We run contract packing halls, and I want a robot worker for them: two arms, a head with cameras, on wheels. People will drive it from a screen at first, and a learned program later. It picks and packs at surfaces from 700 to 1,100 mm high. The operators want the same view and the same arm moves at every height. Each hand carries 3 kg anywhere in its reach, with a peak of 5 kg, and takes hold of things up to 90 mm wide. It has to reach 500 mm past its own front, and move sideways along a bench without turning.

It works indoors on dry, smooth floors with ridges up to 2 mm. It must pass 800 mm gaps and 1.8 m beams, travel at 1.2 m/s, and weigh under 110 kg, which is what our trolley takes. I want four hours between charges. The chargers we own are for 25.5 V lithium packs, so that voltage is fixed. The emergency stop follows ISO 13850, on the robot and by radio. When the power goes, nothing may drop.

We keep these machines ourselves and pay for every repair, so a fitter with hex keys should change any arm joint within an hour, from a small stock of spares. We'll build 100 a year, and each should cost us no more than 45,000 dollars in parts and labour. Our shop machines aluminium and assembles servo drives. There are four fitters, and there's no money for large moulds. Tell me early if one of these targets fights another.

## Design

**What the work asks**

The worst arm case is 3 kg on a level, straight arm. The load hangs 300 + 253 + 88.5 + 203 = 844.5 mm from the shoulder, so it alone asks 3 × 9.81 × 0.845 = 25 N m. With the arm's own weight I estimate 58 N m at the shoulder and 28 at the elbow. The worst case for the base is the same arm with the upper body raised. So two of your targets fight others: 5 kg at full reach fights weight and cost, and 1.2 m/s fights a loaded hand held out.

**1. Raise the whole upper body**

The surfaces differ by 400 mm, and view and arm moves must stay the same, so head and shoulders rise together. A torso bending at a hip 700 mm up would lower the shoulder by 400 mm only by swinging it 660 mm forward. Some 34 kg out there moves the centre of mass by about 220 mm. It lies only about 197 mm behind the front axles, so the robot would fall. A vertical lift of 500 mm avoids this.

A telescopic column would be shorter when down, but needs a second set of guides. A fixed column ends at 1,530 mm, under the 1.8 m beam, so I use that.

**2. A column that guides and closes itself**

The column is a 6063 extrusion, 125 by 75 mm. Two size 15 rails with four blocks lie inside it, and the carriage reaches out through two sealed slots. Two loaded arms put about 160 N m on blocks 165 mm apart, roughly 500 N a block.

A 16 × 5 ball screw lifts about 38 kg with 5 kg in each hand, or 375 N. The motor gives 0.62 × 2π / 0.005 × 0.9 = 700 N continuously. Limit switches act 2 mm beyond the stroke, and polyurethane buffers begin at 8 mm. The rail blocks and the nut are greased through three plugged holes.

**3. Three steered wheels, not four**

Moving sideways without turning calls for steered wheels. Four would more than double the sideways tipping limit, but need springing to stay on the floor, and two more drives. Three always stand, and cost less.

The price is stability. The centre of mass is about 120 mm inside the triangle's side and 579 mm high, so the robot tips at about 9.81 × 120 / 579 = 2 m/s². Two 8 kg battery packs therefore lie on the floor plate, close behind the front wheels. Casters at the rear corners, 4 mm off the floor, catch a lean back or aside at 1.3°, but none forward.

**4. Two sizes of joint module**

Each arm has seven axes and a gripper. The first six use hollow modules with motor, 99:1 cycloidal reducer, brake and drive board.

| | Shoulder and arm twist | Elbow to wrist pitch |
|---|---|---|
| Diameter | 80 mm | 70 mm |
| Reducer, rated / peak | 26 / 61 N m | 14.6 / 32 N m |
| Worst need | 58 N m | 28 N m |
| Current for it | 11.8 A | 11.0 A |

The board allows 15 A at the peak and 10 A continuously. One size would simplify spares, but the small one fails at the shoulder. The large one, about 0.4 kg heavier, at the three outer joints would add 5 N m there: 63 against 61. The small size also steers the wheels. One drive board and one cap fit all sixteen motors, the lift's included.

**5. An elbow that folds**

The elbow axis stands 41 mm in front of both tubes. Folded flat, their axes would be 82 mm apart, while tubes of 88 and 78 mm need 83. The elbow therefore stops at 168°.

**6. Cables through the joints**

Power, bus and camera lead run through a 12 mm sleeve in each arm module, with loose coils behind it that wind as the joint turns. Outside loops would be simpler to change, but would catch on cartons, so on the arms they remain only at wrist roll. A cable chain takes the trunk up the column.

**7. A hand for cartons and odd shapes**

Two geared fingers open to 107 mm. A sprung knee keeps the tips parallel, and yields so that they can curl round an object. At the rated 9 N m the pads press with 9 / (2 × 0.057) = 79 N. Holding 3 kg then needs a friction coefficient of 29.4 / (2 × 79) = 0.19, and 5 kg 0.31; handbooks give dry rubber on card 0.5 or more.

**8. Stopping without dropping**

The button and the radio receiver act on a two-channel safety relay. It opens two contactors in series and removes a run signal from the drive boards and wheel drivers, so spring-applied brakes close. At the joints they hold 0.7 × 99 = 69 and 0.35 × 99 = 35 N m, above the reducers' peaks.

**How it is made**

- **Arm housings:** investment-cast A356, then milled at the seats. A shoulder housing from solid would start as a 2.7 kg block and end under 0.5 kg.
- **Arm brackets, shoulder and neck mounts, carriage, wheel legs:** milled 6061. Tubes, hubs and motor housings are turned. This is our own trade and needs no moulds.
- **Column:** extruded. Both rail seats are milled in one set-up, so they lie in one plane.
- **Base:** 6 mm laser-cut plates on posts, with bent 5052 panels.
- **Chest front and deck cover:** vacuum-formed ABS, 3 mm, with rounded edges.
- **Head, rear covers and collars:** printed. The covers' 6.5 mm pilots enter 7.3 mm sockets, because the spans of two printed pieces vary.
- **Module cap:** the one injection-moulded piece, small, at 1,600 a year.
- **Bought:** reducers, motors, brakes, box servos, hub motors, guides, screw, packs, computer, cameras and safety parts.

**Order of assembly**

1. Build and test the motor modules on the bench.
2. Fit posts, casters, packs and electronics to the floor plate.
3. Add the wheel plate with its three wheel units, then deck and panels.
4. Build the column on its side with rails, screw, carriage and motor; stand it on the deck and bolt it down.
5. Hang the torso on the carriage and connect the chain.
6. Build each arm outward, threading cables before each joint closes.
7. Fit chest and head, then test the stop.

For service, a module that sits in a drum comes out of its rear once the bracket, eight M3 screws, the cap and the cables are off.

**Check against the brief**

- **3 kg anywhere in reach:** to be confirmed at shoulder and elbow. For the time of a slow move they stay within their peaks by an estimated 3 and 4 N m, before the new wrist and grip drives add weight; brakes hold longer poses. Wrist roll is the weak spot: with the hand level sideways it needs about 7.1 N m, against 5.1 rated and 7.5 peak. Missed for long holds there. It needs a servo with a spring-applied brake, rated clearly above these 7.1 N m, which are an estimate; the added weight eats into the shoulder's 3 N m.
- **5 kg peak:** missed at full reach, where the shoulder would need 58 + 2 × 9.81 × 0.845 = 75 N m and the elbow 28 + 2 × 9.81 × 0.545 = 39 N m. It is for a hanging hand within 600 mm of the shoulder's plumb line, with the forearm at least 40° from level. Will that do for your 5 kg goods, or are larger drives at shoulder, elbow and wrist roll worth their weight and cost?
- **Same pose from 700 to 1,100 mm:** met; the shoulder travels from 943 to 1,443 mm. Hanging arms must bend before the lift goes down, or the hands meet the deck.
- **500 mm past the front:** met, 570 mm with the grip 293 mm below the shoulder.
- **90 mm objects:** met, 107 mm. Grip near the finger's pin, where the knee may yield, is to be tested.
- **Sideways travel:** met, ±90° steering.
- **800 mm gap:** met; 613 mm over hanging arms, 690 with the front wheels turned across.
- **1.8 m beam:** met; 1,623 mm, about 1,645 with the head tilted up.
- **2 mm ridges:** met, 4 mm under the casters.
- **1.2 m/s:** met with the hands over the base, 1.5 m/s. Missed with a loaded hand fully out: with the lift up, the robot tips at an estimated 0.9 m/s², so the controller keeps to 0.5 m/s and 0.7 m/s². An emergency stop at 0.8 m/s² takes 1.4 m from full speed; its thin margin with a hand out is to be tested. The wheels need a run signal of their own, which is there only with both hands over the base, where the robot tips at 1.9 m/s²; a hand that leaves it on the move must stop the arms too. This takes a safety relay with separate outputs and a way to sense the arms, still to be worked out, and each sidestep will wait for them.
- **110 kg:** met on paper; nominally 90 kg, 97 by my sum of the pieces, still to be weighed.
- **Four hours at 25.5 V:** voltage met. Endurance is to be tested; 2,040 Wh allows 510 W on average. Charging through the 15 A fuse takes over five hours.
- **ISO 13850 stop:** to be tested and assessed.
- **Nothing drops:** met at the lift, whose brake holds 0.7 N m against 375 × 0.005 / 2π = 0.3, and at the six braked joints of each arm. Missed at wrist roll and head, which have no brakes. The gripper's hold without power is to be tested. The grip motor and the head's pitch servo need spring-applied brakes too.
- **One-hour joint change:** to be tested. The camera lead runs unbroken from chest to hand, so the shoulder is the slowest. Hex keys alone miss it: six cross-head screws hold the chest, and socket screws in threaded inserts must replace them. Three spares cover all seven joints: two modules and the wrist servo.
- **45,000 dollars:** not costed; prices and hours must be summed before release. Three wheels, two module sizes, one drive board and the lack of large injection moulds serve it.
- **100 a year with four fitters:** not shown. It leaves about two fitter-weeks a robot, motor modules included; a first build must be timed.
- **Driven from a screen, later by a program:** computer, wireless and cameras are in the model; the software is still to be written and tried.
- **Also to be tested:** the drive board's heat at 10 A, and whirling of the lift screw at 40 rev/s. Without the nut's support, even a plain 16 mm bar whirls at about 42 over the 1,100 mm between bearings, and the thread's core is thinner. Unless the test shows that the nut steadies it enough, the lift must run slower than 200 mm/s or get a thicker screw.

**What comes next**

The model that follows has none of these changes yet. All three items hold up its release.

1. Design the arm-and-wheel interlock and prove it.
2. Choose the braked wrist, grip and head drives, then sum the loads of shoulder and elbow again.
3. Settle the 5 kg question with you.

design.py (build123d, millimetres) builds the pieces and their assembly, and ends with product, the parts list, where each made piece names the folder of its shop programs. Its other words: bodies: what moves as one, the first standing still; joins: how the copies of a body hold; joints: a tree, each at 0 in the pose drawn; stops: copies that meet at the end of a range; loops: pins that close a linkage; couples: gears, screws, belts and cables; rolls: how it runs on the floor; springs: their two ends; cables: drawn only; order: each copy with the way it comes from, and how far; show: about six seconds of the product at work; along: threaded on before the wire is fixed; bends: pressed aside as the other moves; yearly: how many are made in a year; spec: the ratings, loads, sizes and flows of such a product; drives: what moves each axis; tools: tool points with their payload. Part 1 of 5:

FILE: design.py
"""Dual-arm worker on a lift column and a three-wheel swerve base. The robot's left is +x, its front -y."""
import math
from bisect import bisect
from collections import defaultdict, namedtuple
from contextlib import contextmanager
from functools import cache
from itertools import accumulate

from build123d import *


# ---------------------------------------------------------------- axes
SHOULDER_X, SHOULDER_Z = 227.5, 1443
UPPER_ARM, ELBOW_OFFSET, FOREARM, WRIST = 300, 41, 253, 88.5
STROKE, LEAD = 500, 5
NECK_Y, NECK_Z = -50, SHOULDER_Z + 102
YAW_Y, YAW_Z = NECK_Y - 40, NECK_Z + 54
WHEEL_D, TYRE_W = 170, 54
STEERING = {"left": (260, -137, 0), "right": (-260, -137, 180), "rear": (0, 290, 0)}  # x, y, turn of the wheel unit

# ---------------------------------------------------------------- screws; those in metal go in with medium-strength threadlocker
PITCH = {2: 0.4, 2.5: 0.45, 3: 0.5, 4: 0.7, 5: 0.8, 6: 1, 8: 1.25}
CLEARANCE = {2: 2.4, 2.5: 2.9, 3: 3.4, 4: 4.5, 5: 5.5, 6: 6.6, 8: 9}
COUNTERBORE = {2: 4.4, 2.5: 5.2, 3: 6.2, 4: 7.6, 5: 9.5, 6: 11, 8: 14}
HEAD = {2: 3.8, 2.5: 4.5, 3: 5.5, 4: 7, 5: 8.5, 6: 10, 8: 13}
KEY = {2: 1.5, 2.5: 2, 3: 2.5, 4: 3, 5: 4, 6: 5, 8: 6}
LEAD_IN = -0.5  # a negative corner size is a chamfer
SINK = 0.1  # a countersunk head lies so far under the face

# ---------------------------------------------------------------- features
ADD, CUT, KEEP = Mode.ADD, Mode.SUBTRACT, Mode.INTERSECT
X, Y, Z = Vector(1, 0, 0), Vector(0, 1, 0), Vector(0, 0, 1)
WAYS = {"X": X, "Y": Y, "Z": Z}


def across(axis, at):
    """The sketch plane square to an axis; its coordinates are the other two, in the order x, y, z."""
    return {"X": Plane.YZ.offset(at), "Y": Plane.XZ.offset(-at), "Z": Plane.XY.offset(at)}[axis]


def polar(r, angle, centre=(0, 0)):
    return centre[0] + r * math.cos(math.radians(angle)), centre[1] + r * math.sin(math.radians(angle))


def ring(d, count, first=0, centre=(0, 0)):
    return [polar(d / 2, first + 360 * k / count, centre) for k in range(count)]


def grid(us, vs):
    return [(u, v) for u in us for v in vs]


def pairs(*points):
    """Each point and its mirror image."""
    return [(side * u, v) for u, v in points for side in (1, -1)]


def symmetric(*half):
    return [*half, *((-p[0], *p[1:]) for p in reversed(half))]


def rectangle(u0, u1, v0, v1, r=0):
    return [(u0, v0, r), (u1, v0, r), (u1, v1, r), (u0, v1, r)]


def joined(corners):
    """The face inside corners given as (start, middle of the arc or None, end)."""
    edges = []
    for (a, middle, b), after in zip(corners, corners[1:] + corners[:1]):
        if (b - a).length > 1e-6:
            edges.append(Edge.make_three_point_arc(a, middle, b) if middle is not None else Edge.make_line(a, b))
        if (after[0] - b).length > 1e-6:
            edges.append(Edge.make_line(b, after[0]))
    return Face(Wire(edges))


def outline(points):
    """A face through corners (u, v) or (u, v, radius)."""
    corners = []
    for before, here, after in zip(points[-1:] + points[:-1], points, points[1:] + points[:1]):
        p, r = Vector(*here[:2]), here[2] if len(here) > 2 else 0
        a, b = (Vector(*before[:2]) - p).normalized(), (Vector(*after[:2]) - p).normalized()
        half = math.radians(a.get_angle(b)) / 2
        run = r / math.tan(half) if r > 0 else -r
        corners.append((p + a * run, p + (a + b).normalized() * (r / math.sin(half) - r) if r > 0 else None, p + b * run))
    return joined(corners)


def wrapped(*circles):
    """The face inside a band laid anticlockwise round circles (u, v, radius); a negative radius is a hollow."""
    normals = []
    for (u0, v0, r0), (u1, v1, r1) in zip(circles, circles[1:] + circles[:1]):
        normals.append(math.degrees(math.atan2(v1 - v0, u1 - u0) - math.acos((r0 - r1) / math.hypot(u1 - u0, v1 - v0))))
    corners = []
    for (u, v, r), a, b in zip(circles, normals[-1:] + normals[:-1], normals):
        sweep = (b - a) % 360 if r > 0 else -((a - b) % 360)
        corners.append(tuple(Vector(*polar(r, a + sweep * t, (u, v))) for t in (0, 0.5, 1)))
    return joined(corners)


def prism(axis, start, end, shape, mode=ADD):
    """Sketches a shape square to an axis and extrudes it from start to end."""
    with BuildSketch(across(axis, start)) as sketch:
        add(outline(shape) if isinstance(shape, list) else shape)
    extrude(sketch.sketch, amount=end - start, dir=WAYS[axis], mode=mode)


def rods(axis, start, end, d, centres=((0, 0),), mode=ADD):
    with BuildSketch(across(axis, start)) as sketch:
        with Locations(*centres):
            Circle(d / 2)
    extrude(sketch.sketch, amount=end - start, dir=WAYS[axis], mode=mode)


def turned(profile, mode=ADD, at=Location()):
    """Revolves a half section of corners (radius, z) about the z axis of at."""
    with BuildSketch(Plane(at * Plane.XZ.location)) as sketch:
        add(outline(profile))
    revolve(sketch.sketch, Axis.Z.located(at), mode=mode)


def collar(bore, d, z0, z1, edge=0, mode=ADD):
    turned(rectangle(bore / 2, d / 2, z0, z1, edge), mode)


def bent(axis, start, end, path, t, radius):
    """A strip that follows path, with its thickness to the left; a corner may give its own inner radius."""
    p = [Vector(*q[:2]) for q in path]
    lefts = [Z.cross((b - a).normalized()) for a, b in zip(p, p[1:])]
    near, far = [], []
    for k, (q, a, b) in enumerate(zip(p, lefts[:1] + lefts, lefts + lefts[-1:])):
        r, turn, shifted = path[k][2] if len(path[k]) > 2 else radius, a.cross(b).Z, q + (a + b) * (t / (1 + a.dot(b)))
        near.append((q.X, q.Y, (r + t * (turn > 0)) * (abs(turn) > 1e-6)))
        far.append((shifted.X, shifted.Y, (r + t * (turn < 0)) * (abs(turn) > 1e-6)))
    prism(axis, start, end, near + far[::-1])


def spots(face, at, points):
    """Places for holes and screws on a face that looks along "+X", "-Z" and so on; each has its z out of the face."""
    out = WAYS[face[1]] * (1 if face[0] == "+" else -1)
    return [Plane(across(face[1], at).from_local_coords(p[:2]), z_dir=out).location for p in points]


def sides(x, points):
    return spots("+X", x, points) + spots("-X", -x, points)


def around(d, z, count, first=0):
    """Places for radial holes on a cylinder."""
    return [Plane((u, v, z), z_dir=(u, v, 0)).location for u, v in ring(d, count, first)]


def sunk(places, depth):
    return [p * Pos(0, 0, -depth) for p in places]


def carried(at, places):
    return [at * p for p in places]


def hole(places, profile):
    tool = Solid.revolve(Plane.XZ * outline([(0, profile[0][1]), *profile, (0, profile[-1][1])]), 360, Axis.Z)
    add([p * tool for p in places], mode=CUT)


def drill(places, d, depth, above=0):
    hole(places, [(d / 2, above), (d / 2, -depth)])


def counterbore(places, m, seat, depth, d=None):
    d = d or COUNTERBORE[m]
    hole(places, [(d / 2, 0), (d / 2, -seat), (CLEARANCE[m] / 2, -seat), (CLEARANCE[m] / 2, -depth)])


def countersink(places, m, depth):
    r = 1.12 * m + SINK  # ISO 10642 head
    hole(places, [(r + 0.3, 0.3), (CLEARANCE[m] / 2, CLEARANCE[m] / 2 - r), (CLEARANCE[m] / 2, -depth)])


def tap(places, m, depth):
    """A blind thread, with its core hole two pitches deeper."""
    core = round(m - PITCH[m], 1) / 2
    hole(places, [(m / 2, 0), (m / 2, -depth), (core, -depth), (core, -depth - 2 * PITCH[m])])


def threads(places, m, depth):
    """The tapped holes of a bought unit."""
    return [{"male": False, "d": m, "pitch": PITCH[m], "from": xyz(p.position), "to": xyz(q.position)} for p, q in zip(places, sunk(places, depth))]


def xyz(v):
    return [round(c, 4) + 0.0 for c in v]


# ---------------------------------------------------------------- lofted shells
def section(x, y0, y1, z0, z1, n, mid, slope, side):
    """The outline across X at x: y0 to y1 wide at height mid, z0 to z1 high. n: 2 an ellipse, 3 full, 6 nearly square; (above, below) if they differ. Both halves lean in from mid by slope, the draft."""
    y, half, edges = (y0 + y1) / 2, (y1 - y0) / 2, []
    for high, power in zip((z1 - mid, z0 - mid), n if isinstance(n, tuple) else (n, n)):
        if abs(high) < 1e-6:
            edges.append(Edge.make_line((x, y1, mid), (x, y0, mid)))
            continue
        lean = min(slope * abs(high), 0.6 * half)
        turns = [k * math.pi / 400 for k in range(401)]
        rise = [abs(math.sin(t)) ** (2 / power) if 0 < k < 400 else 0 for k, t in enumerate(turns)]
        fine = [Vector(x, y + (half - lean * r) * math.copysign(abs(math.cos(t)) ** (2 / power), math.cos(t)), mid + high * r) for t, r in zip(turns, rise)]
        run = [0, *accumulate((b - a).length for a, b in zip(fine, fine[1:]))]
        spots = [(bisect(run, s := run[-1] * k / 12) - 1, s) for k in range(1, 12)]
        points = [fine[0], *(fine[i] + (fine[i + 1] - fine[i]) * ((s - run[i]) / (run[i + 1] - run[i])) for i, s in spots), fine[-1]]
        ways = [Vector(0, -lean, way * high).normalized() * (run[-1] / 12) for way in (1, -1)]
        edges.append(Edge.make_spline(points, ways, parameters=list(range(13)), scale=False))
    return Wire([edges[side < 0], Edge.make_line((x, y0, mid), (x, y1, mid))] if side else edges)


def rounded(s, depth, how):
    """Rows that close the end s over depth: a "dome", a "cap" that meets the next row at a slope, or "flat" with an edge of that radius."""
    x, y0, y1, z0, z1, n, mid = s
    y, out = (y0 + y1) / 2, []
    for f in (0.12, 0.2, 0.3, 0.4, 0.5, 0.6, 0.7, 0.8, 0.87, 0.93, 0.97, 0.99, 1):
        size, edge, arc = 1 if how == "flat" else f, abs(depth) * (1 - f) * (how == "flat"), 0.85 if how == "cap" else 1
        rise = (1 - math.sqrt(1 - arc * f * f)) / (1 - math.sqrt(1 - arc))
        out.append((x + depth * rise, y + (y0 - y) * size + edge, y + (y1 - y) * size - edge, mid + (z0 - mid) * size + edge, mid + (z1 - mid) * size - edge, n, mid))
    return out


def even(rows):
    """Rows at even steps, on curves that pass through the given ones and never overshoot them: a loft through uneven sections bulges."""
    flat = [(*r[:5], *(r[5] if isinstance(r[5], tuple) else (r[5], r[5])), r[6]) for r in rows]
    steps = [math.hypot(b[0] - a[0], max(abs(v - u) for u, v in zip(a[1:5], b[1:5]))) for a, b in zip(flat, flat[1:])]
    rates = [[(v - u) / h for u, v in zip(a, b)] for a, b, h in zip(flat, flat[1:], steps)]
    slopes = [rates[0], *([2 * p * q / (p + q) if p * q > 0 else 0 for p, q in zip(a, b)] for a, b in zip(rates, rates[1:])), rates[-1]]
    out, count = [], min(max(round(sum(steps) / 15), 20), 40)
    for i in range(count):
        s, k = i * sum(steps) / (count - 1), 0
        while k < len(steps) - 1 and s > steps[k]:
            s, k = s - steps[k], k + 1
        t, h = s / steps[k], steps[k]
        r = [(1 + 2 * t) * (1 - t) ** 2 * a + t * (1 - t) ** 2 * h * p + t * t * (3 - 2 * t) * b + t * t * (t - 1) * h * q for a, b, p, q in zip(flat[k], flat[k + 1], slopes[k], slopes[k + 1])]
        out.append((*r[:5], (r[5], r[6]), r[7]))
    return out


def laid(rows, wall, start, end, past):
    rows = [(*r[:5], r[5] if len(r) > 5 else 2.5, r[6] if len(r) > 6 else (r[3] + r[4]) / 2) for r in rows]
    if wall:
        slope = lambda k, i: (rows[min(k + 1, len(rows) - 1)][i] - rows[max(k - 1, 0)][i]) / (rows[min(k + 1, len(rows) - 1)][0] - rows[max(k - 1, 0)][0])
        rows = [(r[0], *(r[i] + wall * math.hypot(1, slope(k, i)) * (1 if i % 2 else -1) for i in range(1, 5)), *r[5:]) for k, r in enumerate(rows)]
    for way, how in ((1, start), (-1, end)):
        first, rest = (rows[0], rows[1:]) if way > 0 else (rows[-1], rows[-2::-1])
        first = (first[0] + way * (wall if how else -past * bool(wall)), *first[1:])
        rows = ((rounded(first, way * max(how[0] - wall, 1), how[1]) if how else [first]) + rest)[::way]
    return even(rows)


def moved_in(rows, wall):
    """Each section, moved in square to the surface: the wall is even, as that of a formed sheet."""
    out = []
    for before, row, after in zip(rows[:1] + rows, rows, rows[1:] + rows[-1:]):
        slopes = [(b - a) / (after[0] - before[0]) for a, b in zip(before[1:5], after[1:5])]
        along = wall * math.sin(math.atan(slopes[1]))
        out.append((row[0] + along, *(v + m * along + way * wall * math.hypot(1, m) for v, m, way in zip(row[1:5], slopes, (1, -1, 1, -1))), *row[5:]))
    return out


def body(rows, wall=0.0, start=None, end=None, side=0, past=1.0, draft=1.5, at=Plane.XY, inset=0.0):
    """A smooth solid along X through rows (x, y0, y1, z0, z1, n, mid); n and mid may be left off; mid = z0 (a flat bottom) is for solid bodies with square or dome ends only.
    start, end: (depth, "dome", "cap" or "flat") closes that end inside the first or last x, round or with an edge radius, and the next row lies further in than depth; None cuts it square and leaves it open.
    With wall: the room inside, which runs past an open end. side: 1 or -1 gives only what lies above or below mid; a room then reaches 1 past it, so that a half shell is the one less the other. inset: the room inside a shell that is closed all round. at: where X, Y and Z lie."""
    rows = [(*r[:6], r[6] - side * bool(wall)) for r in moved_in(laid(rows, wall, start, end, past), inset)]
    near = [(rows[max(k - 1, 0)], rows[min(k + 1, len(rows) - 1)]) for k in range(len(rows))]
    steep = [min(math.hypot(1, max(abs(b[1] - a[1]), abs(b[2] - a[2])) / (b[0] - a[0])), 4) for a, b in near]
    return Solid.make_loft([at * section(*r, math.tan(math.radians(draft)) * s, side) for r, s in zip(rows, steep)])


# ---------------------------------------------------------------- standard parts
@cache
def make_cap_screw(m, length):
    with BuildPart() as screw:
        turned([(0, -length), (m / 2, -length, -0.12 * m), (m / 2, 0), (HEAD[m] / 2, 0), (HEAD[m] / 2, m, -0.1 * m), (0, m)])
        prism("Z", 0.45 * m, m, ring(KEY[m] / math.cos(math.pi / 6), 6), CUT)
    return screw.part


@cache
def make_button_screw(m, length):
    r, h = 0.95 * m, 0.55 * m
    with BuildPart() as screw:
        turned([(0, -length), (m / 2, -length, -0.12 * m), (m / 2, 0), (r, 0), (r, 0.15 * h), (0.8 * r, 0.62 * h), (0.45 * r, h), (0, h)])
        prism("Z", 0.35 * h, h, ring(0.72 * m, 6), CUT)
    return screw.part


@cache
def make_flat_screw(m, length):
    with BuildPart() as screw:
        turned([(0, -length), (m / 2, -length, -0.1 * m), (m / 2, -0.62 * m), (1.12 * m, 0), (0, 0)])
        prism("Z", -0.4 * m, 0, ring(0.76 * m, 6), CUT)
    return screw.part


@cache
def make_tapping_screw(d, length):
    with BuildPart() as screw:
        turned([(0, -length), (0.1 * d, -length), (d / 2, 0.8 * d - length), (d / 2, 0), (0.95 * d, 0), (0.95 * d, 0.83 * d, -0.33 * d), (0, 0.83 * d)])
        for u, v in ((0.45 * d, 0.1 * d), (0.1 * d, 0.45 * d)):
            prism("Z", 0.4 * d, d, rectangle(-u, u, -v, v), CUT)
    return screw.part


@cache
def make_ring(bore, d, width, edge=0):
    """A bearing ring, spacer or bush, standing on z = 0."""
    with BuildPart() as part:
        collar(bore, d, 0, width, edge)
    return part.part


@cache
def make_dowel(d, length):
    with BuildPart() as pin:
        turned([(0, 0), (d / 2, 0, -min(d / 10, 0.4)), (d / 2, length, -min(d / 10, 0.4)), (0, length)])
    return pin.part


CABLE_BUSH_D, SMALL_BUSH_D = 16, 12  # the holes that the two sizes of bush fit


@cache
def make_cable_bush(d, bore, depth):
    with BuildPart() as bush:  # its flange bears on z = 0
        turned([(bore / 2, 1.5, 0.8), (d / 2 + 1.5, 1.5, 0.6), (d / 2 + 1.5, 0), (d / 2 + 0.1, 0), (d / 2 + 0.1, -depth, LEAD_IN), (bore / 2, -depth, 0.8)])
    return bush.part


# ---------------------------------------------------------------- joint modules, in two sizes; the output face is z = 0 and looks up
Size = namedtuple("Size", "d length flange bolts screw spigot race stator rotor tie torque rated peak speed")  # torque: the motor's at RATED_AMPS; rated, peak: what the reducer bears
LARGE = Size(80, 78, 54, 46, 4, 62, 50, 60, 33, 40, 0.62, 26, 61, 180)
SMALL = Size(70, 71, 45, 38, 3, 52, 40, 52, 29, 35, 0.32, 14.6, 32, 330)
RATIO, REDUCER_EFFICIENCY, SCREW_EFFICIENCY = 99, 0.8, 0.9
RATED_AMPS, PEAK_AMPS = 10, 15  # in a phase: what motor and drive board bear for good, and the board's limit
LIP_FRONT, LIP_BACK, LIP_SEAT = -2, -8, 3.2  # the lip that a module is screwed to, and the depth of its counterbores
RACE_END, DISC_W, REDUCER_END, MOTOR_WALL, STACK_START = -16, 4, -27, -32, -35
JOURNAL, BEARING_D, BEARING_W, BEARING_LIP, BALL_CIRCLE, BALL_D = 17.01, 26, 5, 23.5, 21.5, 2.4  # 6803 on a k5 seat
BEARING_SEAT, FLOATING_SEAT = BEARING_D - 0.01, BEARING_D + 0.01  # M7 in front; H7 behind, where a wave washer loads the outer ring
WAVE_BORE, WAVE_T, WAVE_ROOM = 22, 0.2, 1
SHAFT_BORE, ROTOR_SEAT, STATOR_WALL, SHAFT_FRONT = 14, 20, 2.5, RACE_END - 0.5
DOG_W, DOG_H = 4, 2.5  # the slot across the shaft's end, which drives the reducer's eccentric
# The reducer's grease stays out of the hollow shaft: a lip seal in the output runs on the eccentric's nose, and an O-ring closes the eccentric's seat on the shaft
INPUT_SEAL, INPUT_SEAL_Z = (17, 23, 3), RACE_END + 1  # bore, outside and width; its rear face
CORD, CORD_GROOVE, CORD_Z = 1, (18.6, 1.4), -22.5  # O-ring 17 x 1; its groove's diameter and width
SLEEVE_D, SLEEVE_BORE, SLEEVE_END = 13, 12, 1.7  # its bore passes an XT30 or a slim USB-C plug beside the other cable; it ends so far inside the cap
BRAKE_D, BRAKE_W, BRAKE_ROOM, BRAKE_SCREWS = 42, 8, 52, ring(36, 3, 90)
BOARD_D, BOARD_BORE, BOARD_T, BOARD_SCREWS = 66, 15, 1.6, ring(57, 3, 90)
LAND_D, LAND_W, LAND_H = 67, 7, 1.5  # three lands hold the board off the housing and centre the cap
THERMAL_PAD_BORE, THERMAL_PAD_ARC, THERMAL_PAD_T, THERMAL_PAD_TURNS = 53, 26, 2, (189, 245, 295, 351)  # on both sides of the bridge, they lead the board's heat into the housing
LEAD_SLOT_W, LEAD_SLOT_Y, LEAD_Y = 11, -21.5, -26  # the leads of stator, thermistor and brake are laid into it from the side, with their plugs on
PHASE_PITCH = 3.5  # MR30 plug
DRIVE_SOCKETS = {"phases": (0, -18.6), "brake": (-11, -23.6), "thermistor": (10.5, -23.6), "limits": (12.5, 22.5)}
CAP_D, CAP_H, CAP_WALL, SOCKET_X, SIGNAL_X, SOCKET_H = 70, 6.6, 1.4, 23.5, 16.8, 10
OUTPUT_SEAT, DOWEL_D, DOWEL_H, CABLE_HOLE = 4.5, 3, 3, 18  # what lies under the heads of the output screws; the clocking pin; the seat of the cables' bush
Stack = namedtuple("Stack", "stack_end plate joint floor shaft_end rim")


def stack(s):
    """Levels of the rear half of a module."""
    return Stack(*(rise - s.length for rise in (29, 26, 22, 19, 8.5, CAP_H)))


def output_holes(s, z=0):
    return spots("+Z", z, ring(s.bolts, 8))


def output_dowel(s):
    return [polar(s.bolts / 2, 112.5)]


def lip_holes(s, z=LIP_FRONT):
    return spots("+Z", z, ring(s.d - 8, 8, 22.5))


def tie_holes(s, z):
    return spots("-Z", z, ring(s.d - 9, 4, 45))


def tie_seat(s):
    return REDUCER_END + 5 - s.tie


def carrier_pins(s):
    return ring(s.spigot / 2 + 13, 8, 22.5)


@cache
def make_reducer_case(s):
    with BuildPart() as case:
        turned([(s.flange / 2 + 2.5, -3), (s.spigot / 2 - 0.01, -3, LEAD_IN), (s.spigot / 2 - 0.01, LIP_BACK), (s.d / 2, LIP_BACK, LEAD_IN), (s.d / 2, REDUCER_END),
                (s.spigot / 2, REDUCER_END), (s.spigot / 2, RACE_END), (s.race / 2 + 8, RACE_END), (s.race / 2 + 8, LIP_BACK), (s.flange / 2 + 2.5, LIP_BACK)])
        drill(lip_holes(s, LIP_BACK), 3, 7)
        drill(tie_holes(s, REDUCER_END), 3, 7)
    return case.part


@cache
def make_reducer_output(s):
    seat, floor = INPUT_SEAL[1] / 2, INPUT_SEAL_Z + INPUT_SEAL[2]
    with BuildPart() as output:
        turned([(SLEEVE_BORE / 2, 0), (s.flange / 2 - 0.01, 0, -0.3), (s.flange / 2 - 0.01, LIP_BACK), (s.race / 2, LIP_BACK), (s.race / 2, RACE_END),
                (seat, RACE_END, LEAD_IN), (seat, floor), (SLEEVE_D / 2 + 0.05, floor, LEAD_IN), (SLEEVE_D / 2 + 0.05, LIP_BACK), (SLEEVE_BORE / 2, LIP_BACK)])
        rods("Z", RACE_END, RACE_END - 2 * DISC_W - 1, s.screw + 1, carrier_pins(s))
        rods("Z", 0, DOWEL_H, DOWEL_D, output_dowel(s))
        drill(output_holes(s), s.screw, 7.5)
    return output.part


@cache
def make_cycloid_disc(s):
    with BuildPart() as disc:  # 99 lobes in a ring of 100 pins
        collar(28, s.spigot - 1, 0, DISC_W)
        rods("Z", 0, DISC_W, s.screw + 1.5, carrier_pins(s), CUT)
    return disc.part


@cache
def motor_housing_blank(s):
    rear = stack(s).joint
    with BuildPart() as housing:
        turned([(BEARING_LIP / 2, REDUCER_END + 1.5), (s.spigot / 2 - 0.01, REDUCER_END + 1.5, LEAD_IN), (s.spigot / 2 - 0.01, REDUCER_END), (s.d / 2, REDUCER_END, LEAD_IN),
                (s.d / 2, rear, LEAD_IN), (s.stator / 2, rear, LEAD_IN), (s.stator / 2, STACK_START), (s.stator / 2 - 1, STACK_START), (s.stator / 2 - 1, MOTOR_WALL),
                (BEARING_SEAT / 2, MOTOR_WALL, LEAD_IN), (BEARING_SEAT / 2, MOTOR_WALL + BEARING_W), (BEARING_LIP / 2, MOTOR_WALL + BEARING_W)])
    return housing.part


@cache
def make_motor_housing(s):
    rear, flat = stack(s).joint, s.stator / 2 + STATOR_WALL
    with BuildPart() as housing:
        add(motor_housing_blank(s))
        prism("Z", rear, MOTOR_WALL, outline(rectangle(-s.d, s.d, -s.d, s.d)) - outline(rectangle(-flat, flat, -flat, flat)), CUT)  # four flats between the tie screws
        drill(tie_holes(s, rear), CLEARANCE[3], REDUCER_END - rear)
    return housing.part


@cache
def brake_housing_blank(s):
    z = stack(s)
    face, shoulder = z.rim + LAND_H, z.plate - BEARING_W - WAVE_ROOM
    with BuildPart() as housing:
        turned([(FLOATING_SEAT / 2, z.plate, LEAD_IN), (s.stator / 2 - 0.025, z.plate, -0.3), (s.stator / 2 - 0.025, z.joint), (s.d / 2, z.joint, LEAD_IN), (s.d / 2, face, LEAD_IN), (LAND_D / 2, face), (LAND_D / 2, z.rim, -0.3),
                (BRAKE_ROOM / 2, z.rim, LEAD_IN), (BRAKE_ROOM / 2, z.floor), (WAVE_BORE / 2, z.floor), (WAVE_BORE / 2, shoulder), (FLOATING_SEAT / 2, shoulder)])
    return housing.part


@cache
def make_brake_housing(s):
    z = stack(s)
    with BuildPart() as housing:
        add(brake_housing_blank(s))
        with BuildSketch(across("Z", z.rim)):
            Circle(s.d / 2)
            with PolarLocations(LAND_D / 2, len(BOARD_SCREWS), 90):
                Rectangle(24, LAND_W, mode=CUT)
        extrude(amount=LAND_H, mode=CUT)
        prism("Y", LEAD_SLOT_Y, -s.d, rectangle(-LEAD_SLOT_W / 2, LEAD_SLOT_W / 2, z.rim, z.plate), CUT)
        counterbore(tie_holes(s, z.rim), 3, tie_seat(s) - z.rim, z.joint - z.rim)
        tap(spots("-Z", z.rim, BOARD_SCREWS), 2.5, 7.5)
        drill(spots("-Z", z.floor, BRAKE_SCREWS), 2.5, z.plate - z.floor)
    return housing.part


def ball_train(play=0, mode=ADD):
    with Locations((0, 0, BEARING_W / 2)):
        Torus(BALL_CIRCLE / 2, BALL_D / 2 + play, mode=mode)


@cache
def make_rotor_bearing_inner():
    with BuildPart() as inner:
        collar(17, 19.9, 0, BEARING_W)
        ball_train(0.03, CUT)
    return inner.part


@cache
def make_rotor_bearing_outer():
    with BuildPart() as outer:  # its balls and seals are drawn as one with it
        collar(20.4, BEARING_D, 0, BEARING_W, -0.3)
        ball_train()
    return outer.part


@cache
def make_wave_washer():
    """Three waves, open at one place; it hangs from z = 0 and presses 0.2 into the shoulder."""
    swing, r = (WAVE_ROOM + 0.2 - WAVE_T) / 2, (WAVE_BORE + BEARING_D) / 4
    with BuildPart() as washer:
        for angle in range(30, 381, 10):
            with BuildSketch(Plane((*polar(r, angle), swing * (math.cos(math.radians(3 * angle)) - 1) - WAVE_T / 2), x_dir=(*polar(1, angle), 0), z_dir=(*polar(1, angle + 90), 0))):
                Rectangle(1.6, WAVE_T)
        loft(ruled=True)
    return washer.part


def shaft_outside(s):
    """From the front bearing's shoulder to the rear end."""
    z, seat = stack(s), ROTOR_SEAT / 2 - 0.02
    return [(JOURNAL / 2, MOTOR_WALL), (9.8, MOTOR_WALL), (9.8, STACK_START + 2), (10.7, STACK_START + 2), (10.7, STACK_START), (seat, STACK_START),
            (seat, z.plate, -0.3), (JOURNAL / 2, z.plate), (JOURNAL / 2, z.shaft_end, -0.4)]


@cache
def rotor_shaft_blank(s):
    with BuildPart() as shaft:
        turned([(SHAFT_BORE / 2, SHAFT_FRONT), (JOURNAL / 2, SHAFT_FRONT, -0.4), *shaft_outside(s), (SHAFT_BORE / 2, stack(s).shaft_end)])
    return shaft.part


@cache
def make_rotor_shaft(s):
    with BuildPart() as shaft:
        add(rotor_shaft_blank(s))
        prism("Z", SHAFT_FRONT, SHAFT_FRONT - DOG_H, rectangle(-JOURNAL, JOURNAL, -DOG_W / 2, DOG_W / 2), CUT)
    return shaft.part


@cache
def make_eccentric():
    bore, top, back = JOURNAL + 0.02, SHAFT_FRONT + 0.25, RACE_END - 2 * DISC_W - 1.25
    nose, web, tip = INPUT_SEAL[0] / 2, INPUT_SEAL_Z - 0.25, INPUT_SEAL_Z + INPUT_SEAL[2] - 0.25
    with BuildPart() as eccentric:  # slides on the shaft as far as the front bearing's inner ring; its two throws are drawn as one round
        turned([(bore / 2, top), (SHAFT_BORE / 2, top), (SHAFT_BORE / 2, tip), (nose, tip, -0.3), (nose, web), (11, web), (11, top), (13.95, top),
                (13.95, back), (9.8, back), (9.8, MOTOR_WALL + BEARING_W), (bore / 2, MOTOR_WALL + BEARING_W, -0.3)])
        collar(SHAFT_BORE, CORD_GROOVE[0], CORD_Z - CORD_GROOVE[1] / 2, CORD_Z + CORD_GROOVE[1] / 2, mode=CUT)
        for side in (1, -1):
            prism("Z", top, SHAFT_FRONT - DOG_H + 0.3, rectangle(side * SHAFT_BORE / 2, side * 10, 0.02 - DOG_W / 2, DOG_W / 2 - 0.02))
    return eccentric.part


@cache
def make_shaft_o_ring():
    with BuildPart() as o_ring:  # squeezed by a fifth
        Torus((JOURNAL + CORD_GROOVE[0]) / 4, CORD / 2)
    return o_ring.part


@cache
def make_stator(s):
    end, bore, d = stack(s).stack_end, s.rotor + 1, s.stator - 0.04
    with BuildPart() as stator:
        collar(bore, d, STACK_START, end)
        with BuildSketch(across("Z", STACK_START + 2.5)):  # twelve coils
            with PolarLocations((bore + d) / 4, 12):
                RectangleRounded((d - bore) / 2 - 4, bore / 4 - 0.5, 2)
        extrude(amount=end - STACK_START - 5)
    return stator.part


@cache
def make_brake():
    with BuildPart() as brake:  # stands on z = 0 and reaches down
        turned([(11, 0), (BRAKE_D / 2, 0), (BRAKE_D / 2, -BRAKE_W, LEAD_IN), (11, -BRAKE_W), (11, -3), (15.5, -3), (15.5, -1.2), (11, -1.2)])
        rods("Z", 0, -BRAKE_W, CLEARANCE[2.5], BRAKE_SCREWS, CUT)
    return brake.part


@cache
def make_brake_disc():
    with BuildPart() as disc:
        collar(16.98, 19.8, 2, -BRAKE_W - 0.5)
        collar(19, 30, -1.4, -2.8)
    return disc.part


@cache
def make_drive_board():
    with BuildPart() as board:
        collar(BOARD_BORE, BOARD_D, 0, BOARD_T)
        rods("Z", 0, BOARD_T, 2.7, BOARD_SCREWS, CUT)
        prism("Z", 0, BOARD_T, rectangle(-LEAD_SLOT_W / 2, LEAD_SLOT_W / 2, -CAP_D, LEAD_Y + 2, 1.5), CUT)
    return board.part


@cache
def make_thermal_pad():
    with BuildPart() as pad:  # filled silicone of 3 W/mK and Shore 00 30, self-adhesive below, as thick as before the board squeezes it
        with BuildSketch() as shape:
            Circle(BOARD_D / 2)
            Circle(THERMAL_PAD_BORE / 2, mode=CUT)
            add(outline([(0, 0), polar(BOARD_D, -THERMAL_PAD_ARC / 2), polar(BOARD_D, THERMAL_PAD_ARC / 2)]), mode=KEEP)
            fillet(shape.vertices(), 1)
        extrude(amount=THERMAL_PAD_T)
    return pad.part


CAP_SEAT, CAP_DRAFT, CAP_SKIRT_END, CAP_BOSS = 4, 0.12, 0.2 - LAND_H, 2.2
CAP_WINDOWS = [rectangle(13, 27.5, -6.5, 6.5, 1), rectangle(-27.5, -13, -6.5, 6.5, 1), rectangle(7.5, 17.5, 19, 26, 1),  # over the sockets
               symmetric((15, -28.7, 1), (15, -20, 1), (7.2, -20, 1), (7.2, -13.4, 1))]


@cache
def make_module_cap():
    inside, roof, seat = CAP_D / 2 - CAP_WALL, CAP_H - CAP_WALL, SLEEVE_D / 2 + 0.1
    with BuildPart() as cap:  # the boss in its middle is the sleeve's rear bearing, and its round lip covers the sleeve's edge
        turned([(SLEEVE_BORE / 2, CAP_H, 1), (CAP_D / 2 - CAP_DRAFT, CAP_H, 0.8), (CAP_D / 2, CAP_SKIRT_END), (inside, CAP_SKIRT_END), (inside - CAP_DRAFT, roof),
                (seat + CAP_WALL, roof), (seat + CAP_WALL - 0.1, CAP_BOSS), (seat + 0.04, CAP_BOSS, -0.3), (seat, roof), (SLEEVE_BORE / 2 - 0.02, roof)])
        for place in spots("+Z", 0, BOARD_SCREWS):
            turned([(0, BOARD_T), (3.6, BOARD_T), (3.7, roof), (0, roof)], at=place)
        hole(spots("+Z", CAP_H, BOARD_SCREWS), [(2.55, 0), (2.5, CAP_SEAT - CAP_H), (1.5, CAP_SEAT - CAP_H), (1.4, -CAP_H)])
        for window in CAP_WINDOWS:
            prism("Z", roof, CAP_H, window, CUT)
    return cap.part


def sleeve_length(s):
    return s.length + LIP_BACK - SLEEVE_END


# ---------------------------------------------------------------- arm
WALL_ROOM, TUBE_ROOM, SHELL = 3, 4, 8  # by so much are wider than their module: a drum's bore, a tube's bore, and the outside of both
Drum = namedtuple("Drum", "size front rear cap")  # output face and rear face, from the middle of the neck, and the cap's height
SHOULDER_DRUM, ARM_DRUM = Drum(LARGE, 62, -52, 12), Drum(SMALL, 66, -43, 12)
Hub = namedtuple("Hub", "d spigot")
HUBS = {LARGE: Hub(80, 70), SMALL: Hub(76, 66)}
HUB_FLANGE, HUB_END, RADIAL_Z, RADIALS, RADIAL_M, SPIGOT_WALL = 5, 17, 12, 6, 4, 6  # a hub's spigot inside the neck
CLOCK_D, CLOCK_H, CLOCK_ANGLE = 2.5, 5, 30  # the pin that clocks each link, and by how much it stands out
J1_FACE, J3_FACE, J5_FACE = 165, -220, 55  # from the body's middle, from J2, from J6
NECK_RING, NECK_TIP, NECK_TIP_D = 13, 7, 60  # the elbow's neck: its upright part, and where its slope ends inside the drum
CAP_SKIRT, CAP_SCREW_Z = 9, 5
MILLED_PLAY = 0.14  # between a milled and a turned round; countersunk screws centre them


def module_lip(s, at=Location()):
    """The seat for a module: its spigot's bore and eight counterbored holes."""
    turned([(0, LIP_FRONT), (s.spigot / 2, LIP_FRONT), (s.spigot / 2, LIP_BACK + 0.5), (s.spigot / 2 + 0.5, LIP_BACK), (0, LIP_BACK)], CUT, at)
    counterbore(carried(at, lip_holes(s)), 3, LIP_SEAT, LIP_FRONT - LIP_BACK)


def output_face(s, at=Location(), seat=0):
    """The face that takes a module's output: pilot recess, clocking hole, cable hole and eight screws."""
    rods_at = lambda d, z0, z1, centre=(0, 0): drill(carried(at, spots("+Z", z1, [centre])), d, z1 - z0)
    rods_at(s.flange, -1, 0)
    rods_at(CABLE_HOLE, 0, OUTPUT_SEAT + seat)
    rods_at(DOWEL_D + 0.02, 0, OUTPUT_SEAT + seat, output_dowel(s)[0])
    drill(carried(at, output_holes(s, OUTPUT_SEAT)), CLEARANCE[s.screw], OUTPUT_SEAT)
    if seat:
        drill(carried(at, output_holes(s, OUTPUT_SEAT + seat)), COUNTERBORE[s.screw], seat)


def neck_screws(s):
    return around(HUBS[s].d, RADIAL_Z, RADIALS, 0)


def clock_pin(d, bore, z):
    """The place of the clocking pin, in the middle of the wall of a neck or tube."""
    return spots("+Z", z, [polar((d + bore) / 4, CLOCK_ANGLE)])


@cache
def make_output_hub(s):
    hub = HUBS[s]
    with BuildPart() as part:
        turned([(0, -1), (hub.d / 2, -1, LEAD_IN), (hub.d / 2, HUB_FLANGE, LEAD_IN), (hub.spigot / 2 - 0.02, HUB_FLANGE), (hub.spigot / 2 - 0.02, HUB_END, LEAD_IN),
                (hub.spigot / 2 - SPIGOT_WALL, HUB_END, LEAD_IN), (hub.spigot / 2 - SPIGOT_WALL, OUTPUT_SEAT), (0, OUTPUT_SEAT)])
        output_face(s)
        drill(around(hub.spigot, RADIAL_Z, RADIALS), RADIAL_M, SPIGOT_WALL + 0.5)
        drill(clock_pin(*hub, HUB_FLANGE), CLOCK_D - 0.02, HUB_FLANGE + 1)
    return part.part


# A housing has its drum along z with the output up, and its neck along +y, offset toward +x; size is that of the module that turns it
Housing = namedtuple("Housing", "drum size reach offset")
SHOULDER_HOUSING = Housing(SHOULDER_DRUM, LARGE, SHOULDER_X - J1_FACE, 0)
ELBOW_HOUSING = {side: Housing(ARM_DRUM, LARGE, UPPER_ARM + J3_FACE, side * ELBOW_OFFSET) for side in (1, -1)}
WRIST_HOUSING = Housing(ARM_DRUM, SMALL, J5_FACE, 0)


def neck_place(h):
    return Plane((h.offset, h.reach, 0), x_dir=X, z_dir=-Y).location


def cap_screws(drum):
    return around(drum.size.d + SHELL, drum.rear + CAP_SCREW_Z, 3, 30)


def neck_cone(h, wall, start):
    """The sloping part of an elbow's neck, from the ring to the middle of the drum."""
    top = h.reach - HUB_FLANGE - NECK_RING
    tip, r0, r1 = math.copysign(NECK_TIP, h.offset), HUBS[h.size].d / 2 - wall, NECK_TIP_D / 2 - wall
    circles = [Plane((tip + (h.offset - tip) * y / top, y, 0), x_dir=X, z_dir=Y) * Wire.make_circle(r1 + (r0 - r1) * y / top) for y in (start, 0)]
    return Solid.make_loft(circles, ruled=True)


@cache
def housing_outside(h, stock=0):
    """Drum and neck as one solid, with stock on the three faces that are machined."""
    drum, hub = h.drum, HUBS[h.size]
    with BuildPart() as part:
        turned([(0, drum.rear - stock), ((drum.size.d + SHELL) / 2, drum.rear - stock), ((drum.size.d + SHELL) / 2, drum.front + LIP_FRONT + stock), (0, drum.front + LIP_FRONT + stock)])
        ring_end = h.reach - HUB_FLANGE - NECK_RING if h.offset else 0
        rods("Y", h.reach - HUB_FLANGE + stock, ring_end, hub.d, [(h.offset, 0)])
        if h.offset:
            add(neck_cone(h, 0, ring_end))
    return part.part


@cache
def neck_room(h):
    """The cored way through the neck."""
    hub, top = HUBS[h.size], h.reach - HUB_FLANGE
    if not h.offset:
        return Solid.make_cylinder(hub.spigot / 2 - 1.5, top + 5, Plane((0, 0, 0), z_dir=Y))
    r = hub.spigot / 2 - 1.5
    circles = [Plane((h.offset * u, y, 0), x_dir=X, z_dir=Y) * Wire.make_circle(radius) for u, y, radius in ((1, top + 5, r), (1, top - NECK_RING - 1.5, r), (0.5, 0, r - ELBOW_OFFSET / 2 - 0.5))]
    return Solid.make_loft(circles, ruled=True)


@cache
def make_housing(h):
    drum, hub, s = h.drum, HUBS[h.size], h.drum.size
    with BuildPart() as housing:
        add(housing_outside(h))
        add(neck_room(h), mode=CUT)
        rods("Z", drum.rear, drum.front + LIP_BACK, s.d + WALL_ROOM, mode=CUT)
        module_lip(s, Pos(0, 0, drum.front))
        turned([(0, HUB_FLANGE), (hub.spigot / 2 + 0.5, HUB_FLANGE), (hub.spigot / 2, HUB_FLANGE + 0.5), (hub.spigot / 2, HUB_END + 0.5), (0, HUB_END + 0.5)], CUT, neck_place(h))
        countersink(carried(neck_place(h), neck_screws(h.size)), RADIAL_M, (hub.d - hub.spigot) / 2 + 0.5)
        drill(carried(neck_place(h), clock_pin(*hub, HUB_FLANGE + CLOCK_H + 1)), CLOCK_D + 0.1, CLOCK_H + 1)
        countersink(cap_screws(drum), 3, SHELL / 2)
    return housing.part

@cache
def make_drum_cap(drum):
    r, bore = (drum.size.d + SHELL) / 2, (drum.size.d + WALL_ROOM - MILLED_PLAY) / 2
    with BuildPart() as cap:
        turned([(0, -drum.cap), (r - 12, -drum.cap, 18), (r, -1), (r, 0), (bore, 0), (bore, CAP_SKIRT, LEAD_IN), (bore - 3.5, CAP_SKIRT), (bore - 3.5, -2.5), (r - 15, 2 - drum.cap), (0, 2 - drum.cap)])
        drill(around(2 * bore, CAP_SCREW_Z, 3, 30), 3, 4)
    return cap.part


# A bracket stands in its module's frame, with its foot toward -y; the next axis passes through (offset, y, -front)
Bracket = namedtuple("Bracket", "drum top bottom offset next")
SHOULDER_BRACKET = Bracket(SHOULDER_DRUM, -50, -66, 0, LARGE)
ELBOW_BRACKET = {side: Bracket(ARM_DRUM, -46, -62, side * ELBOW_OFFSET, SMALL) for side in (1, -1)}
WRIST_BRACKET = Bracket(ARM_DRUM, -43, -59, 0, None)
PLATE_FACE, HEEL_R, EDGE_R, COVER_T, COVER_LEG, CHANNEL_W, CHANNEL_ANGLE = 11.5, 10, 4, 1.5, -12, 12.5, 22.5
TUBE_COLLAR, COLLAR_H, SPIGOT_H, TUBE_SCREW = 14, 17, 14, 8
J7_SIDE, J7_LENGTH, J7_HORN, J7_HORN_D = 42, 84, 3, 34
J7_SCREWS = grid((-32, 32), (-15, 15))  # along the servo, across it


def plate_span(b):
    """From where to where the plate meets the foot."""
    r = (b.drum.size.d + SHELL) / 2
    return (-r, r) if not b.offset else tuple(sorted((math.copysign(r + 22, b.offset), math.copysign(r - 12, -b.offset))))


def plate_shape(b, inset=0):
    """The plate's outline, which runs on past the foot."""
    r, (x0, x1), end = (b.drum.size.d + SHELL) / 2 - inset, plate_span(b), b.bottom - 20
    if not b.offset:
        return outline([(-r, end), (r, end), (r, r, r), (-r, r, r)])
    left, right = (14, -14) if b.offset < 0 else (-14, 14)  # the knees: one stands out, one is hollow
    return wrapped((0, 0, r), (x0 + left, b.top, left - inset), (x0 + inset, end, 0), (x1 - inset, end, 0), (x1 - right, b.top, right - inset))


def channel_end(b):
    y = (b.top + b.bottom) / 2
    return math.copysign(y * math.tan(math.radians(CHANNEL_ANGLE)), b.offset or -1), y


def cover_screws(b):
    return spots("-Y", b.bottom, [(channel_end(b)[0] * u, COVER_LEG + 4.5) for u in (0.4, -0.8)])


def tube_place(b):
    """The top of the tube under a foot, with z up the arm."""
    return Plane((b.offset, b.bottom, -b.drum.front), x_dir=X, z_dir=Y).location


def tube_pin(s, z):
    return clock_pin(s.d + TUBE_COLLAR, s.d + TUBE_ROOM, z)


def bracket_pin(b):
    return carried(tube_place(b) * Rot(180, 0, 0), tube_pin(b.next, 0))


def wrist_servo_screws():
    return spots("+Y", WRIST_BRACKET.top, [(u, v - ARM_DRUM.front) for u, v in J7_SCREWS])


@cache
def make_bracket(b):
    s, (x0, x1), centre, end = b.drum.size, plate_span(b), (b.offset, -b.drum.front), channel_end(b)
    with BuildPart() as bracket:
        prism("Z", -1, PLATE_FACE, plate_shape(b))
        fillet(bracket.edges().group_by(Axis.Z)[-1], EDGE_R)
        prism("Z", -1, PLATE_FACE, rectangle(-80, 80, b.bottom, -100), CUT)
        if b.offset:
            r, way = (b.next.d + TUBE_COLLAR) / 2, math.copysign(1, b.offset)
            near, far = sorted((way * x0, way * x1))
            foot = wrapped((abs(b.offset), centre[1], r), (far, -1, 0), (near, -1, 0), (near, COVER_LEG - 2, 0), (-14, centre[1] + 20, -14))
            prism("Y", b.top, b.bottom, foot if way > 0 else foot.mirror(Plane.YZ))
        elif b.next:
            prism("Y", b.top, b.bottom, wrapped((*centre, (b.next.d + TUBE_COLLAR) / 2), (x1, -1, 0), (x0, -1, 0)))
        else:
            prism("Y", b.top, b.bottom, [(x0, -1), (x0, centre[1] - 33, 20), (x1, centre[1] - 33, 20), (x1, -1)])
        if b.next:  # spigot for the tube, and the room for the cables
            bore = b.next.d + TUBE_ROOM
            turned([(0, 0), ((bore - MILLED_PLAY) / 2, 0), ((bore - MILLED_PLAY) / 2, -SPIGOT_H, LEAD_IN), (0, -SPIGOT_H)], at=tube_place(b))
            rods("Y", b.top - 2, b.bottom - SPIGOT_H, bore - 2 * SPIGOT_WALL, [centre], CUT)
            drill(carried(tube_place(b), around(bore, -TUBE_SCREW, RADIALS)), RADIAL_M, SPIGOT_WALL + 0.5)
            hole(bracket_pin(b), [(CLOCK_D / 2 - 0.01, 0), (CLOCK_D / 2 - 0.01, -CLOCK_H), (CLOCK_D / 2 - 0.1, -CLOCK_H), (CLOCK_D / 2 - 0.1, -CLOCK_H - 2)])
        else:  # pad for the wrist servo
            prism("Y", b.bottom, J7_SIDE / 2 - WRIST, rectangle(-37, 37, centre[1] - J7_SIDE / 2, centre[1] + J7_SIDE / 2, 4))
            prism("Y", b.top - 2, J7_SIDE / 2 - WRIST, rectangle(-27, 27, centre[1] - 15, centre[1] + 15, 5.5), CUT)
            inside = x1 - EDGE_R - 2  # a pocket under the cover
            prism("Z", OUTPUT_SEAT, PLATE_FACE, [(-inside, b.top + 5, 6), (inside, b.top + 5, 6), (inside, inside, inside), (-inside, inside, inside)], CUT)
            counterbore(wrist_servo_screws(), 3, 13, WRIST + b.top - J7_SIDE / 2)
            drill(spots("+X", x1, [(end[1], centre[1] + 2)]), SMALL_BUSH_D, x1 - x0)
        heel = [(b.bottom, PLATE_FACE - HEEL_R - 1), (b.bottom, PLATE_FACE, HEEL_R), (b.bottom + HEEL_R + 1, PLATE_FACE), (b.bottom + HEEL_R + 1, PLATE_FACE + 1), (b.bottom - 1, PLATE_FACE + 1), (b.bottom - 1, PLATE_FACE - HEEL_R - 1)]
        prism("X", x0 - 3, x1 + 3, heel, CUT)
        output_face(s, seat=PLATE_FACE - OUTPUT_SEAT)
        prism("Z", OUTPUT_SEAT, PLATE_FACE, wrapped((0, 0, CHANNEL_W / 2), (*end, CHANNEL_W / 2)), CUT)  # cable way
        drill(spots("+Z", PLATE_FACE, [end]), CHANNEL_W - 0.5, PLATE_FACE + b.drum.front - (10 if b.next else 5))
        tap(cover_screws(b), 3, 6)
    return bracket.part


@cache
def make_bracket_cover(b):
    x0, x1 = plate_span(b)
    with BuildPart() as cover:
        bent("X", min(x0, -50), max(x1, 50), [(50, PLATE_FACE), (b.bottom, PLATE_FACE), (b.bottom, COVER_LEG)][::-1], COVER_T, HEEL_R)
        prism("Z", COVER_LEG, PLATE_FACE + COVER_T, plate_shape(b, EDGE_R), KEEP)
        rods("Z", PLATE_FACE, PLATE_FACE + COVER_T, b.drum.size.screw + 2.5, ring(b.drum.size.bolts, 8), CUT)
        drill(sunk(cover_screws(b), -COVER_T), CLEARANCE[3], COVER_T)
    return cover.part


UPPER_TUBE = SHOULDER_BRACKET.bottom - J3_FACE  # from the foot to the module's output face
FORE_TUBE = FOREARM + ELBOW_BRACKET[1].bottom - J5_FACE


def tube_screws(s, length):
    return around(s.d + TUBE_COLLAR, TUBE_SCREW - length, RADIALS)


@cache
def make_arm_tube(s, length):
    r, bore = (s.d + SHELL) / 2, (s.d + TUBE_ROOM) / 2
    with BuildPart() as tube:
        turned([(0, LIP_FRONT), (r, LIP_FRONT, -1), (r, COLLAR_H - length), ((s.d + TUBE_COLLAR) / 2, COLLAR_H - length, -1), ((s.d + TUBE_COLLAR) / 2, -length, LEAD_IN),
                (bore, -length, LEAD_IN), (bore, LIP_BACK), (0, LIP_BACK)])
        module_lip(s)
        countersink(tube_screws(s, length), RADIAL_M, (TUBE_COLLAR - TUBE_ROOM) / 2 + 0.5)
        drill(tube_pin(s, CLOCK_H + 1 - length), CLOCK_D + 0.1, CLOCK_H + 1)
    return tube.part


# ---------------------------------------------------------------- wrist and hand; the origin is on J7, which runs along y
YOKE_W, YOKE_T, BRIDGE_TOP, PALM_TOP, HORN_BOLTS = 44, 5, -49, -55, 27
HORN_PILOT, LUG_HALF, LUG_TOP, LUG_T, CHEEK_SCREWS, CHEEK_SEAT = 1, 16, -32.5, 10, pairs((12, -36.5), (5, -42.5)), 3.2
PALM_FRONT, GEAR_FLOOR, LINK_HALF, PALM_BACK, PALM_PLATE, PALM_BOTTOM = -20, -11.5, 6, 6.5, 5, -140
# The motor turns the two cranks. A spring holds each knee folded against its stop, so that the tips stay parallel; when an inner link meets the work, its knee straightens and the tip curls round it
PIVOT, OUTER_PIVOT, LINK, OPEN_ANGLE, CLOSE = (8, -126), (10, 10), 57, 27, 65.7
CRANK_PIVOT, CRANK, OUTER_LINK, CURL = (PIVOT[0] + OUTER_PIVOT[0], PIVOT[1] + OUTER_PIVOT[1]), 30, 33, 38
CRANK_ANGLE, OUTER_ANGLE = (math.degrees(math.acos((LINK ** 2 + a ** 2 - b ** 2) / (2 * LINK * a))) for a, b in ((CRANK, OUTER_LINK), (OUTER_LINK, CRANK)))
KNEE_TILT, KNEE_FLOOR, OUTER_HALF = 25, 4.8, 3  # the floor of the crank's fork is the knee's stop both ways
CRANK_HUB, OUTER_END = polar(CRANK, 180 - KNEE_TILT), polar(OUTER_LINK, -KNEE_TILT - CRANK_ANGLE - OUTER_ANGLE)  # from the knee
SPRING_D, SPRING_WIRE, SPRING_FITTED, SPRING_FREE, SPRING_ARM = 3, 0.5, 17, 23, 4.4
GEAR_MODULE, GEAR_TEETH, GEAR_FRONT, GEAR_BACK, GEAR_HEX, MOTOR_HEX = 1, 36, PALM_FRONT + 0.2, GEAR_FLOOR - 0.2, 8, 7  # the gears that keep the fingers in step
FRONT_BUSH, REAR_BUSH, PIN_BUSH, PIN_D = (10, 12, 5), (8, 10, 5), (4, 5.5, 6), 4  # bore, outside and length
GEAR_COVER_T, GEAR_COVER_SCREWS = 1.5, [(0, -134.5), *pairs((20, -91))]
PAD_FACE, PAD_T, TIP_HALF, TIP_LENGTH = -5.3, 2, 11, 37
PALM_BOLTS, PALM_SCREWS = grid((-17,), (-13, 0.5)) + grid((17,), (-13, 0.5)), pairs((19.5, -75), (24, -97))
PALM_DOWELS, PALM_COVER_SCREWS = pairs((19.5, -86)), pairs((19.5, -63))  # four screws clamp the plate to the palm, and two dowels take the motor's reaction; the cover has screws of its own
GRIP_MOTOR_H, GRIP_MOTOR_SCREWS = 20, [(-9, -68), (9, -68), (0, -104)]
CAMERA_SCREWS, CAMERA_TILT, CAMERA_BEND = pairs((9, -76)), 20, -62
WRIST_HORN, WRIST_IDLER = (J7_HORN_D, 9, 2.5, HORN_BOLTS, 8, 22.5), (J7_HORN_D, 9, 2.5, HORN_BOLTS, 4, 45, 10)
HORN_SCREWS, IDLER_SCREWS = ring(*WRIST_HORN[3:6]), ring(*WRIST_IDLER[3:6])


def j7_top_holes():
    return spots("+Z", J7_SIDE / 2, [(v, u) for u, v in J7_SCREWS])


@cache
def make_wrist_servo():
    half, end = J7_SIDE / 2, J7_LENGTH / 2 - J7_HORN
    with BuildPart() as case:
        prism("Y", -end + 0.5, end - 0.5, rectangle(-half, half, -half, half, -3))
        for y in (-14, 24):  # the seams of its three-part case
            prism("Y", y, y + 0.6, outline(rectangle(-half - 1, half + 1, -half - 1, half + 1)) - outline(rectangle(0.4 - half, half - 0.4, 0.4 - half, half - 0.4, -3)), CUT)
        for way in (1, -1):
            rods("Y", way * (end - 6), way * end, J7_HORN_D + 0.1, mode=CUT)
        drill(j7_top_holes(), 3, 7)
    return case.part


def horn_holes(d, height, m, bolts, count, first, bore=0):
    return spots("+Z", 0, ring(bolts, count, first))


def horn_threads(*horn):
    return threads(horn_holes(*horn), horn[2], horn[1] - 1)


@cache
def make_horn(d, height, m, bolts, count, first, bore=0):
    """A servo's output horn or idler; its face is z = 0."""
    with BuildPart() as horn:
        rods("Z", 0, -height, d)
        drill(horn_holes(d, height, m, bolts, count, first), m, height - 1)
        if bore:
            rods("Z", 0, -height, bore, mode=CUT)
    return horn.part


def yoke_shape():
    half = YOKE_W / 2
    return [(-half, PALM_TOP), (half, PALM_TOP), (half, half, half), (-half, half, half)]


def cheek_screws(y=-J7_LENGTH / 2 - YOKE_T):
    return spots("-Y", y, CHEEK_SCREWS)


@cache
def make_wrist_yoke():
    half, inside = YOKE_W / 2, J7_LENGTH / 2
    front = HORN_PILOT - inside
    with BuildPart() as yoke:  # its rear cheek takes the servo's idler, which floats endwise
        prism("Y", front, inside + YOKE_T, yoke_shape())
        prism("X", -half, half, [(front, LUG_TOP), (front + LUG_T, LUG_TOP), (front + LUG_T, BRIDGE_TOP, 6), (inside, BRIDGE_TOP, 6), (inside, half + 10), (front, half + 10)], CUT)
        for side in (1, -1):
            prism("Z", BRIDGE_TOP, LUG_TOP, rectangle(side * LUG_HALF, side * half, front, 0), CUT)
        counterbore(spots("+Y", inside + YOKE_T, IDLER_SCREWS), 2.5, 2.5, YOKE_T)
        rods("Y", inside, inside + YOKE_T, SMALL_BUSH_D, mode=CUT)
        tap(cheek_screws(front), 3, 8)
        drill(spots("+Z", BRIDGE_TOP, PALM_BOLTS), CLEARANCE[4], BRIDGE_TOP - PALM_TOP)
    return yoke.part


@cache
def make_wrist_cheek():
    horn, t = -J7_LENGTH / 2, YOKE_T + HORN_PILOT
    with BuildPart() as cheek:  # centres the hand on the servo's horn
        prism("Y", horn - YOKE_T, horn + HORN_PILOT, yoke_shape())
        hole(spots("+Y", horn + HORN_PILOT, [(0, 0)]), [(J7_HORN_D / 2 + 0.33, 0), (J7_HORN_D / 2 + 0.03, -0.3), (J7_HORN_D / 2 + 0.03, -HORN_PILOT)])
        counterbore(spots("-Y", horn - YOKE_T, HORN_SCREWS), 2.5, 2.5, t)
        counterbore(cheek_screws(), 3, CHEEK_SEAT, t)
    return cheek.part


def palm_shape():
    return symmetric((24, PALM_TOP), (24, -84, 12), (48, -112, 8), (27, PALM_BOTTOM, 10))


@cache
def make_plain_bush(bore, d, length):
    with BuildPart() as bush:  # as it is when pressed in
        turned([(bore / 2 + 0.02, 0), (d / 2, 0, -0.3), (d / 2, length, -0.3), (bore / 2 + 0.02, length)])
    return bush.part


def seat_for(bush):
    return bush[1] - 0.02


@cache
def make_palm():
    (x, z), room, (_, lowest) = CRANK_PIVOT, GEAR_MODULE * (GEAR_TEETH + 2) / 2 + 0.6, GEAR_COVER_SCREWS[0]
    with BuildPart() as palm:
        prism("Y", PALM_FRONT, PALM_BACK, palm_shape())
        prism("Y", -LINK_HALF - 0.5, PALM_BACK, rectangle(-60, 60, PALM_BOTTOM - 5, -107), CUT)
        prism("Y", PALM_FRONT, GEAR_FLOOR, wrapped((x, z, room), (0, 2 * z - lowest, -5), (-x, z, room), (0, lowest, -5)), CUT)
        prism("Y", GEAR_FLOOR + 3, PALM_BACK, rectangle(-13, 13, -101, -58, 5.5), CUT)
        rods("Y", GEAR_FLOOR, 0, seat_for(FRONT_BUSH), pairs(CRANK_PIVOT), CUT)
        rods("Y", GEAR_FLOOR, 0, PIN_D - 0.02, pairs(PIVOT), CUT)
        tap(spots("+Z", PALM_TOP, PALM_BOLTS), 4, 9.5)
        tap(spots("+Y", PALM_BACK, PALM_SCREWS), 3, 8.5)
        seat, pilot = (PIN_D - 0.02) / 2, (PIN_D - 0.2) / 2
        hole(spots("+Y", PALM_BACK, PALM_DOWELS), [(seat, 0), (seat, -PALM_DOWEL_SEAT), (pilot, -PALM_DOWEL_SEAT), (pilot, -PALM_DOWEL_SEAT - 2)])
        tap(spots("-Y", PALM_FRONT, CAMERA_SCREWS + GEAR_COVER_SCREWS), 3, 7.5)
    return palm.part


@cache
def make_gear_cover():
    with BuildPart() as cover:
        prism("Y", PALM_FRONT - GEAR_COVER_T, PALM_FRONT, palm_shape())
        prism("Y", PALM_FRONT - GEAR_COVER_T, PALM_FRONT, rectangle(-60, 60, -85, 0), CUT)
        rods("Y", PALM_FRONT - GEAR_COVER_T, PALM_FRONT, CLEARANCE[3], GEAR_COVER_SCREWS, CUT)
    return cover.part


@cache
def make_palm_plate():
    with BuildPart() as plate:
        prism("Y", PALM_BACK, PALM_BACK + PALM_PLATE, palm_shape())
        for d, points in ((seat_for(REAR_BUSH), pairs(CRANK_PIVOT)), (PIN_D + 0.02, pairs(PIVOT) + PALM_DOWELS), (CLEARANCE[3], PALM_SCREWS), (3, PALM_COVER_SCREWS)):
            rods("Y", PALM_BACK, PALM_BACK + PALM_PLATE, d, points, CUT)
        countersink(spots("-Y", PALM_BACK, GRIP_MOTOR_SCREWS), 3, PALM_PLATE)
    return plate.part


GRIP_MOTOR_Y, GRIP_SHAFT_END, PALM_COVER_WALL, PALM_COVER_SEAT = PALM_BACK + PALM_PLATE, 20, 2, 7.5
PALM_DOWEL_SEAT = 7.5
GRIP_SOCKET = (0, -75)


@cache
def make_grip_motor():
    with BuildPart() as motor:
        prism("Y", GRIP_MOTOR_Y, GRIP_MOTOR_Y + GRIP_MOTOR_H, wrapped((-10, -65, 4), (-10, -122, 4), (*CRANK_PIVOT, 10), (20, -99, -6), (10, -65, 4)))
        rods("Y", GRIP_MOTOR_Y, GRIP_MOTOR_Y + 14, 16.1, [CRANK_PIVOT], CUT)
        drill(spots("-Y", GRIP_MOTOR_Y, GRIP_MOTOR_SCREWS), 3, 7)
    return motor.part
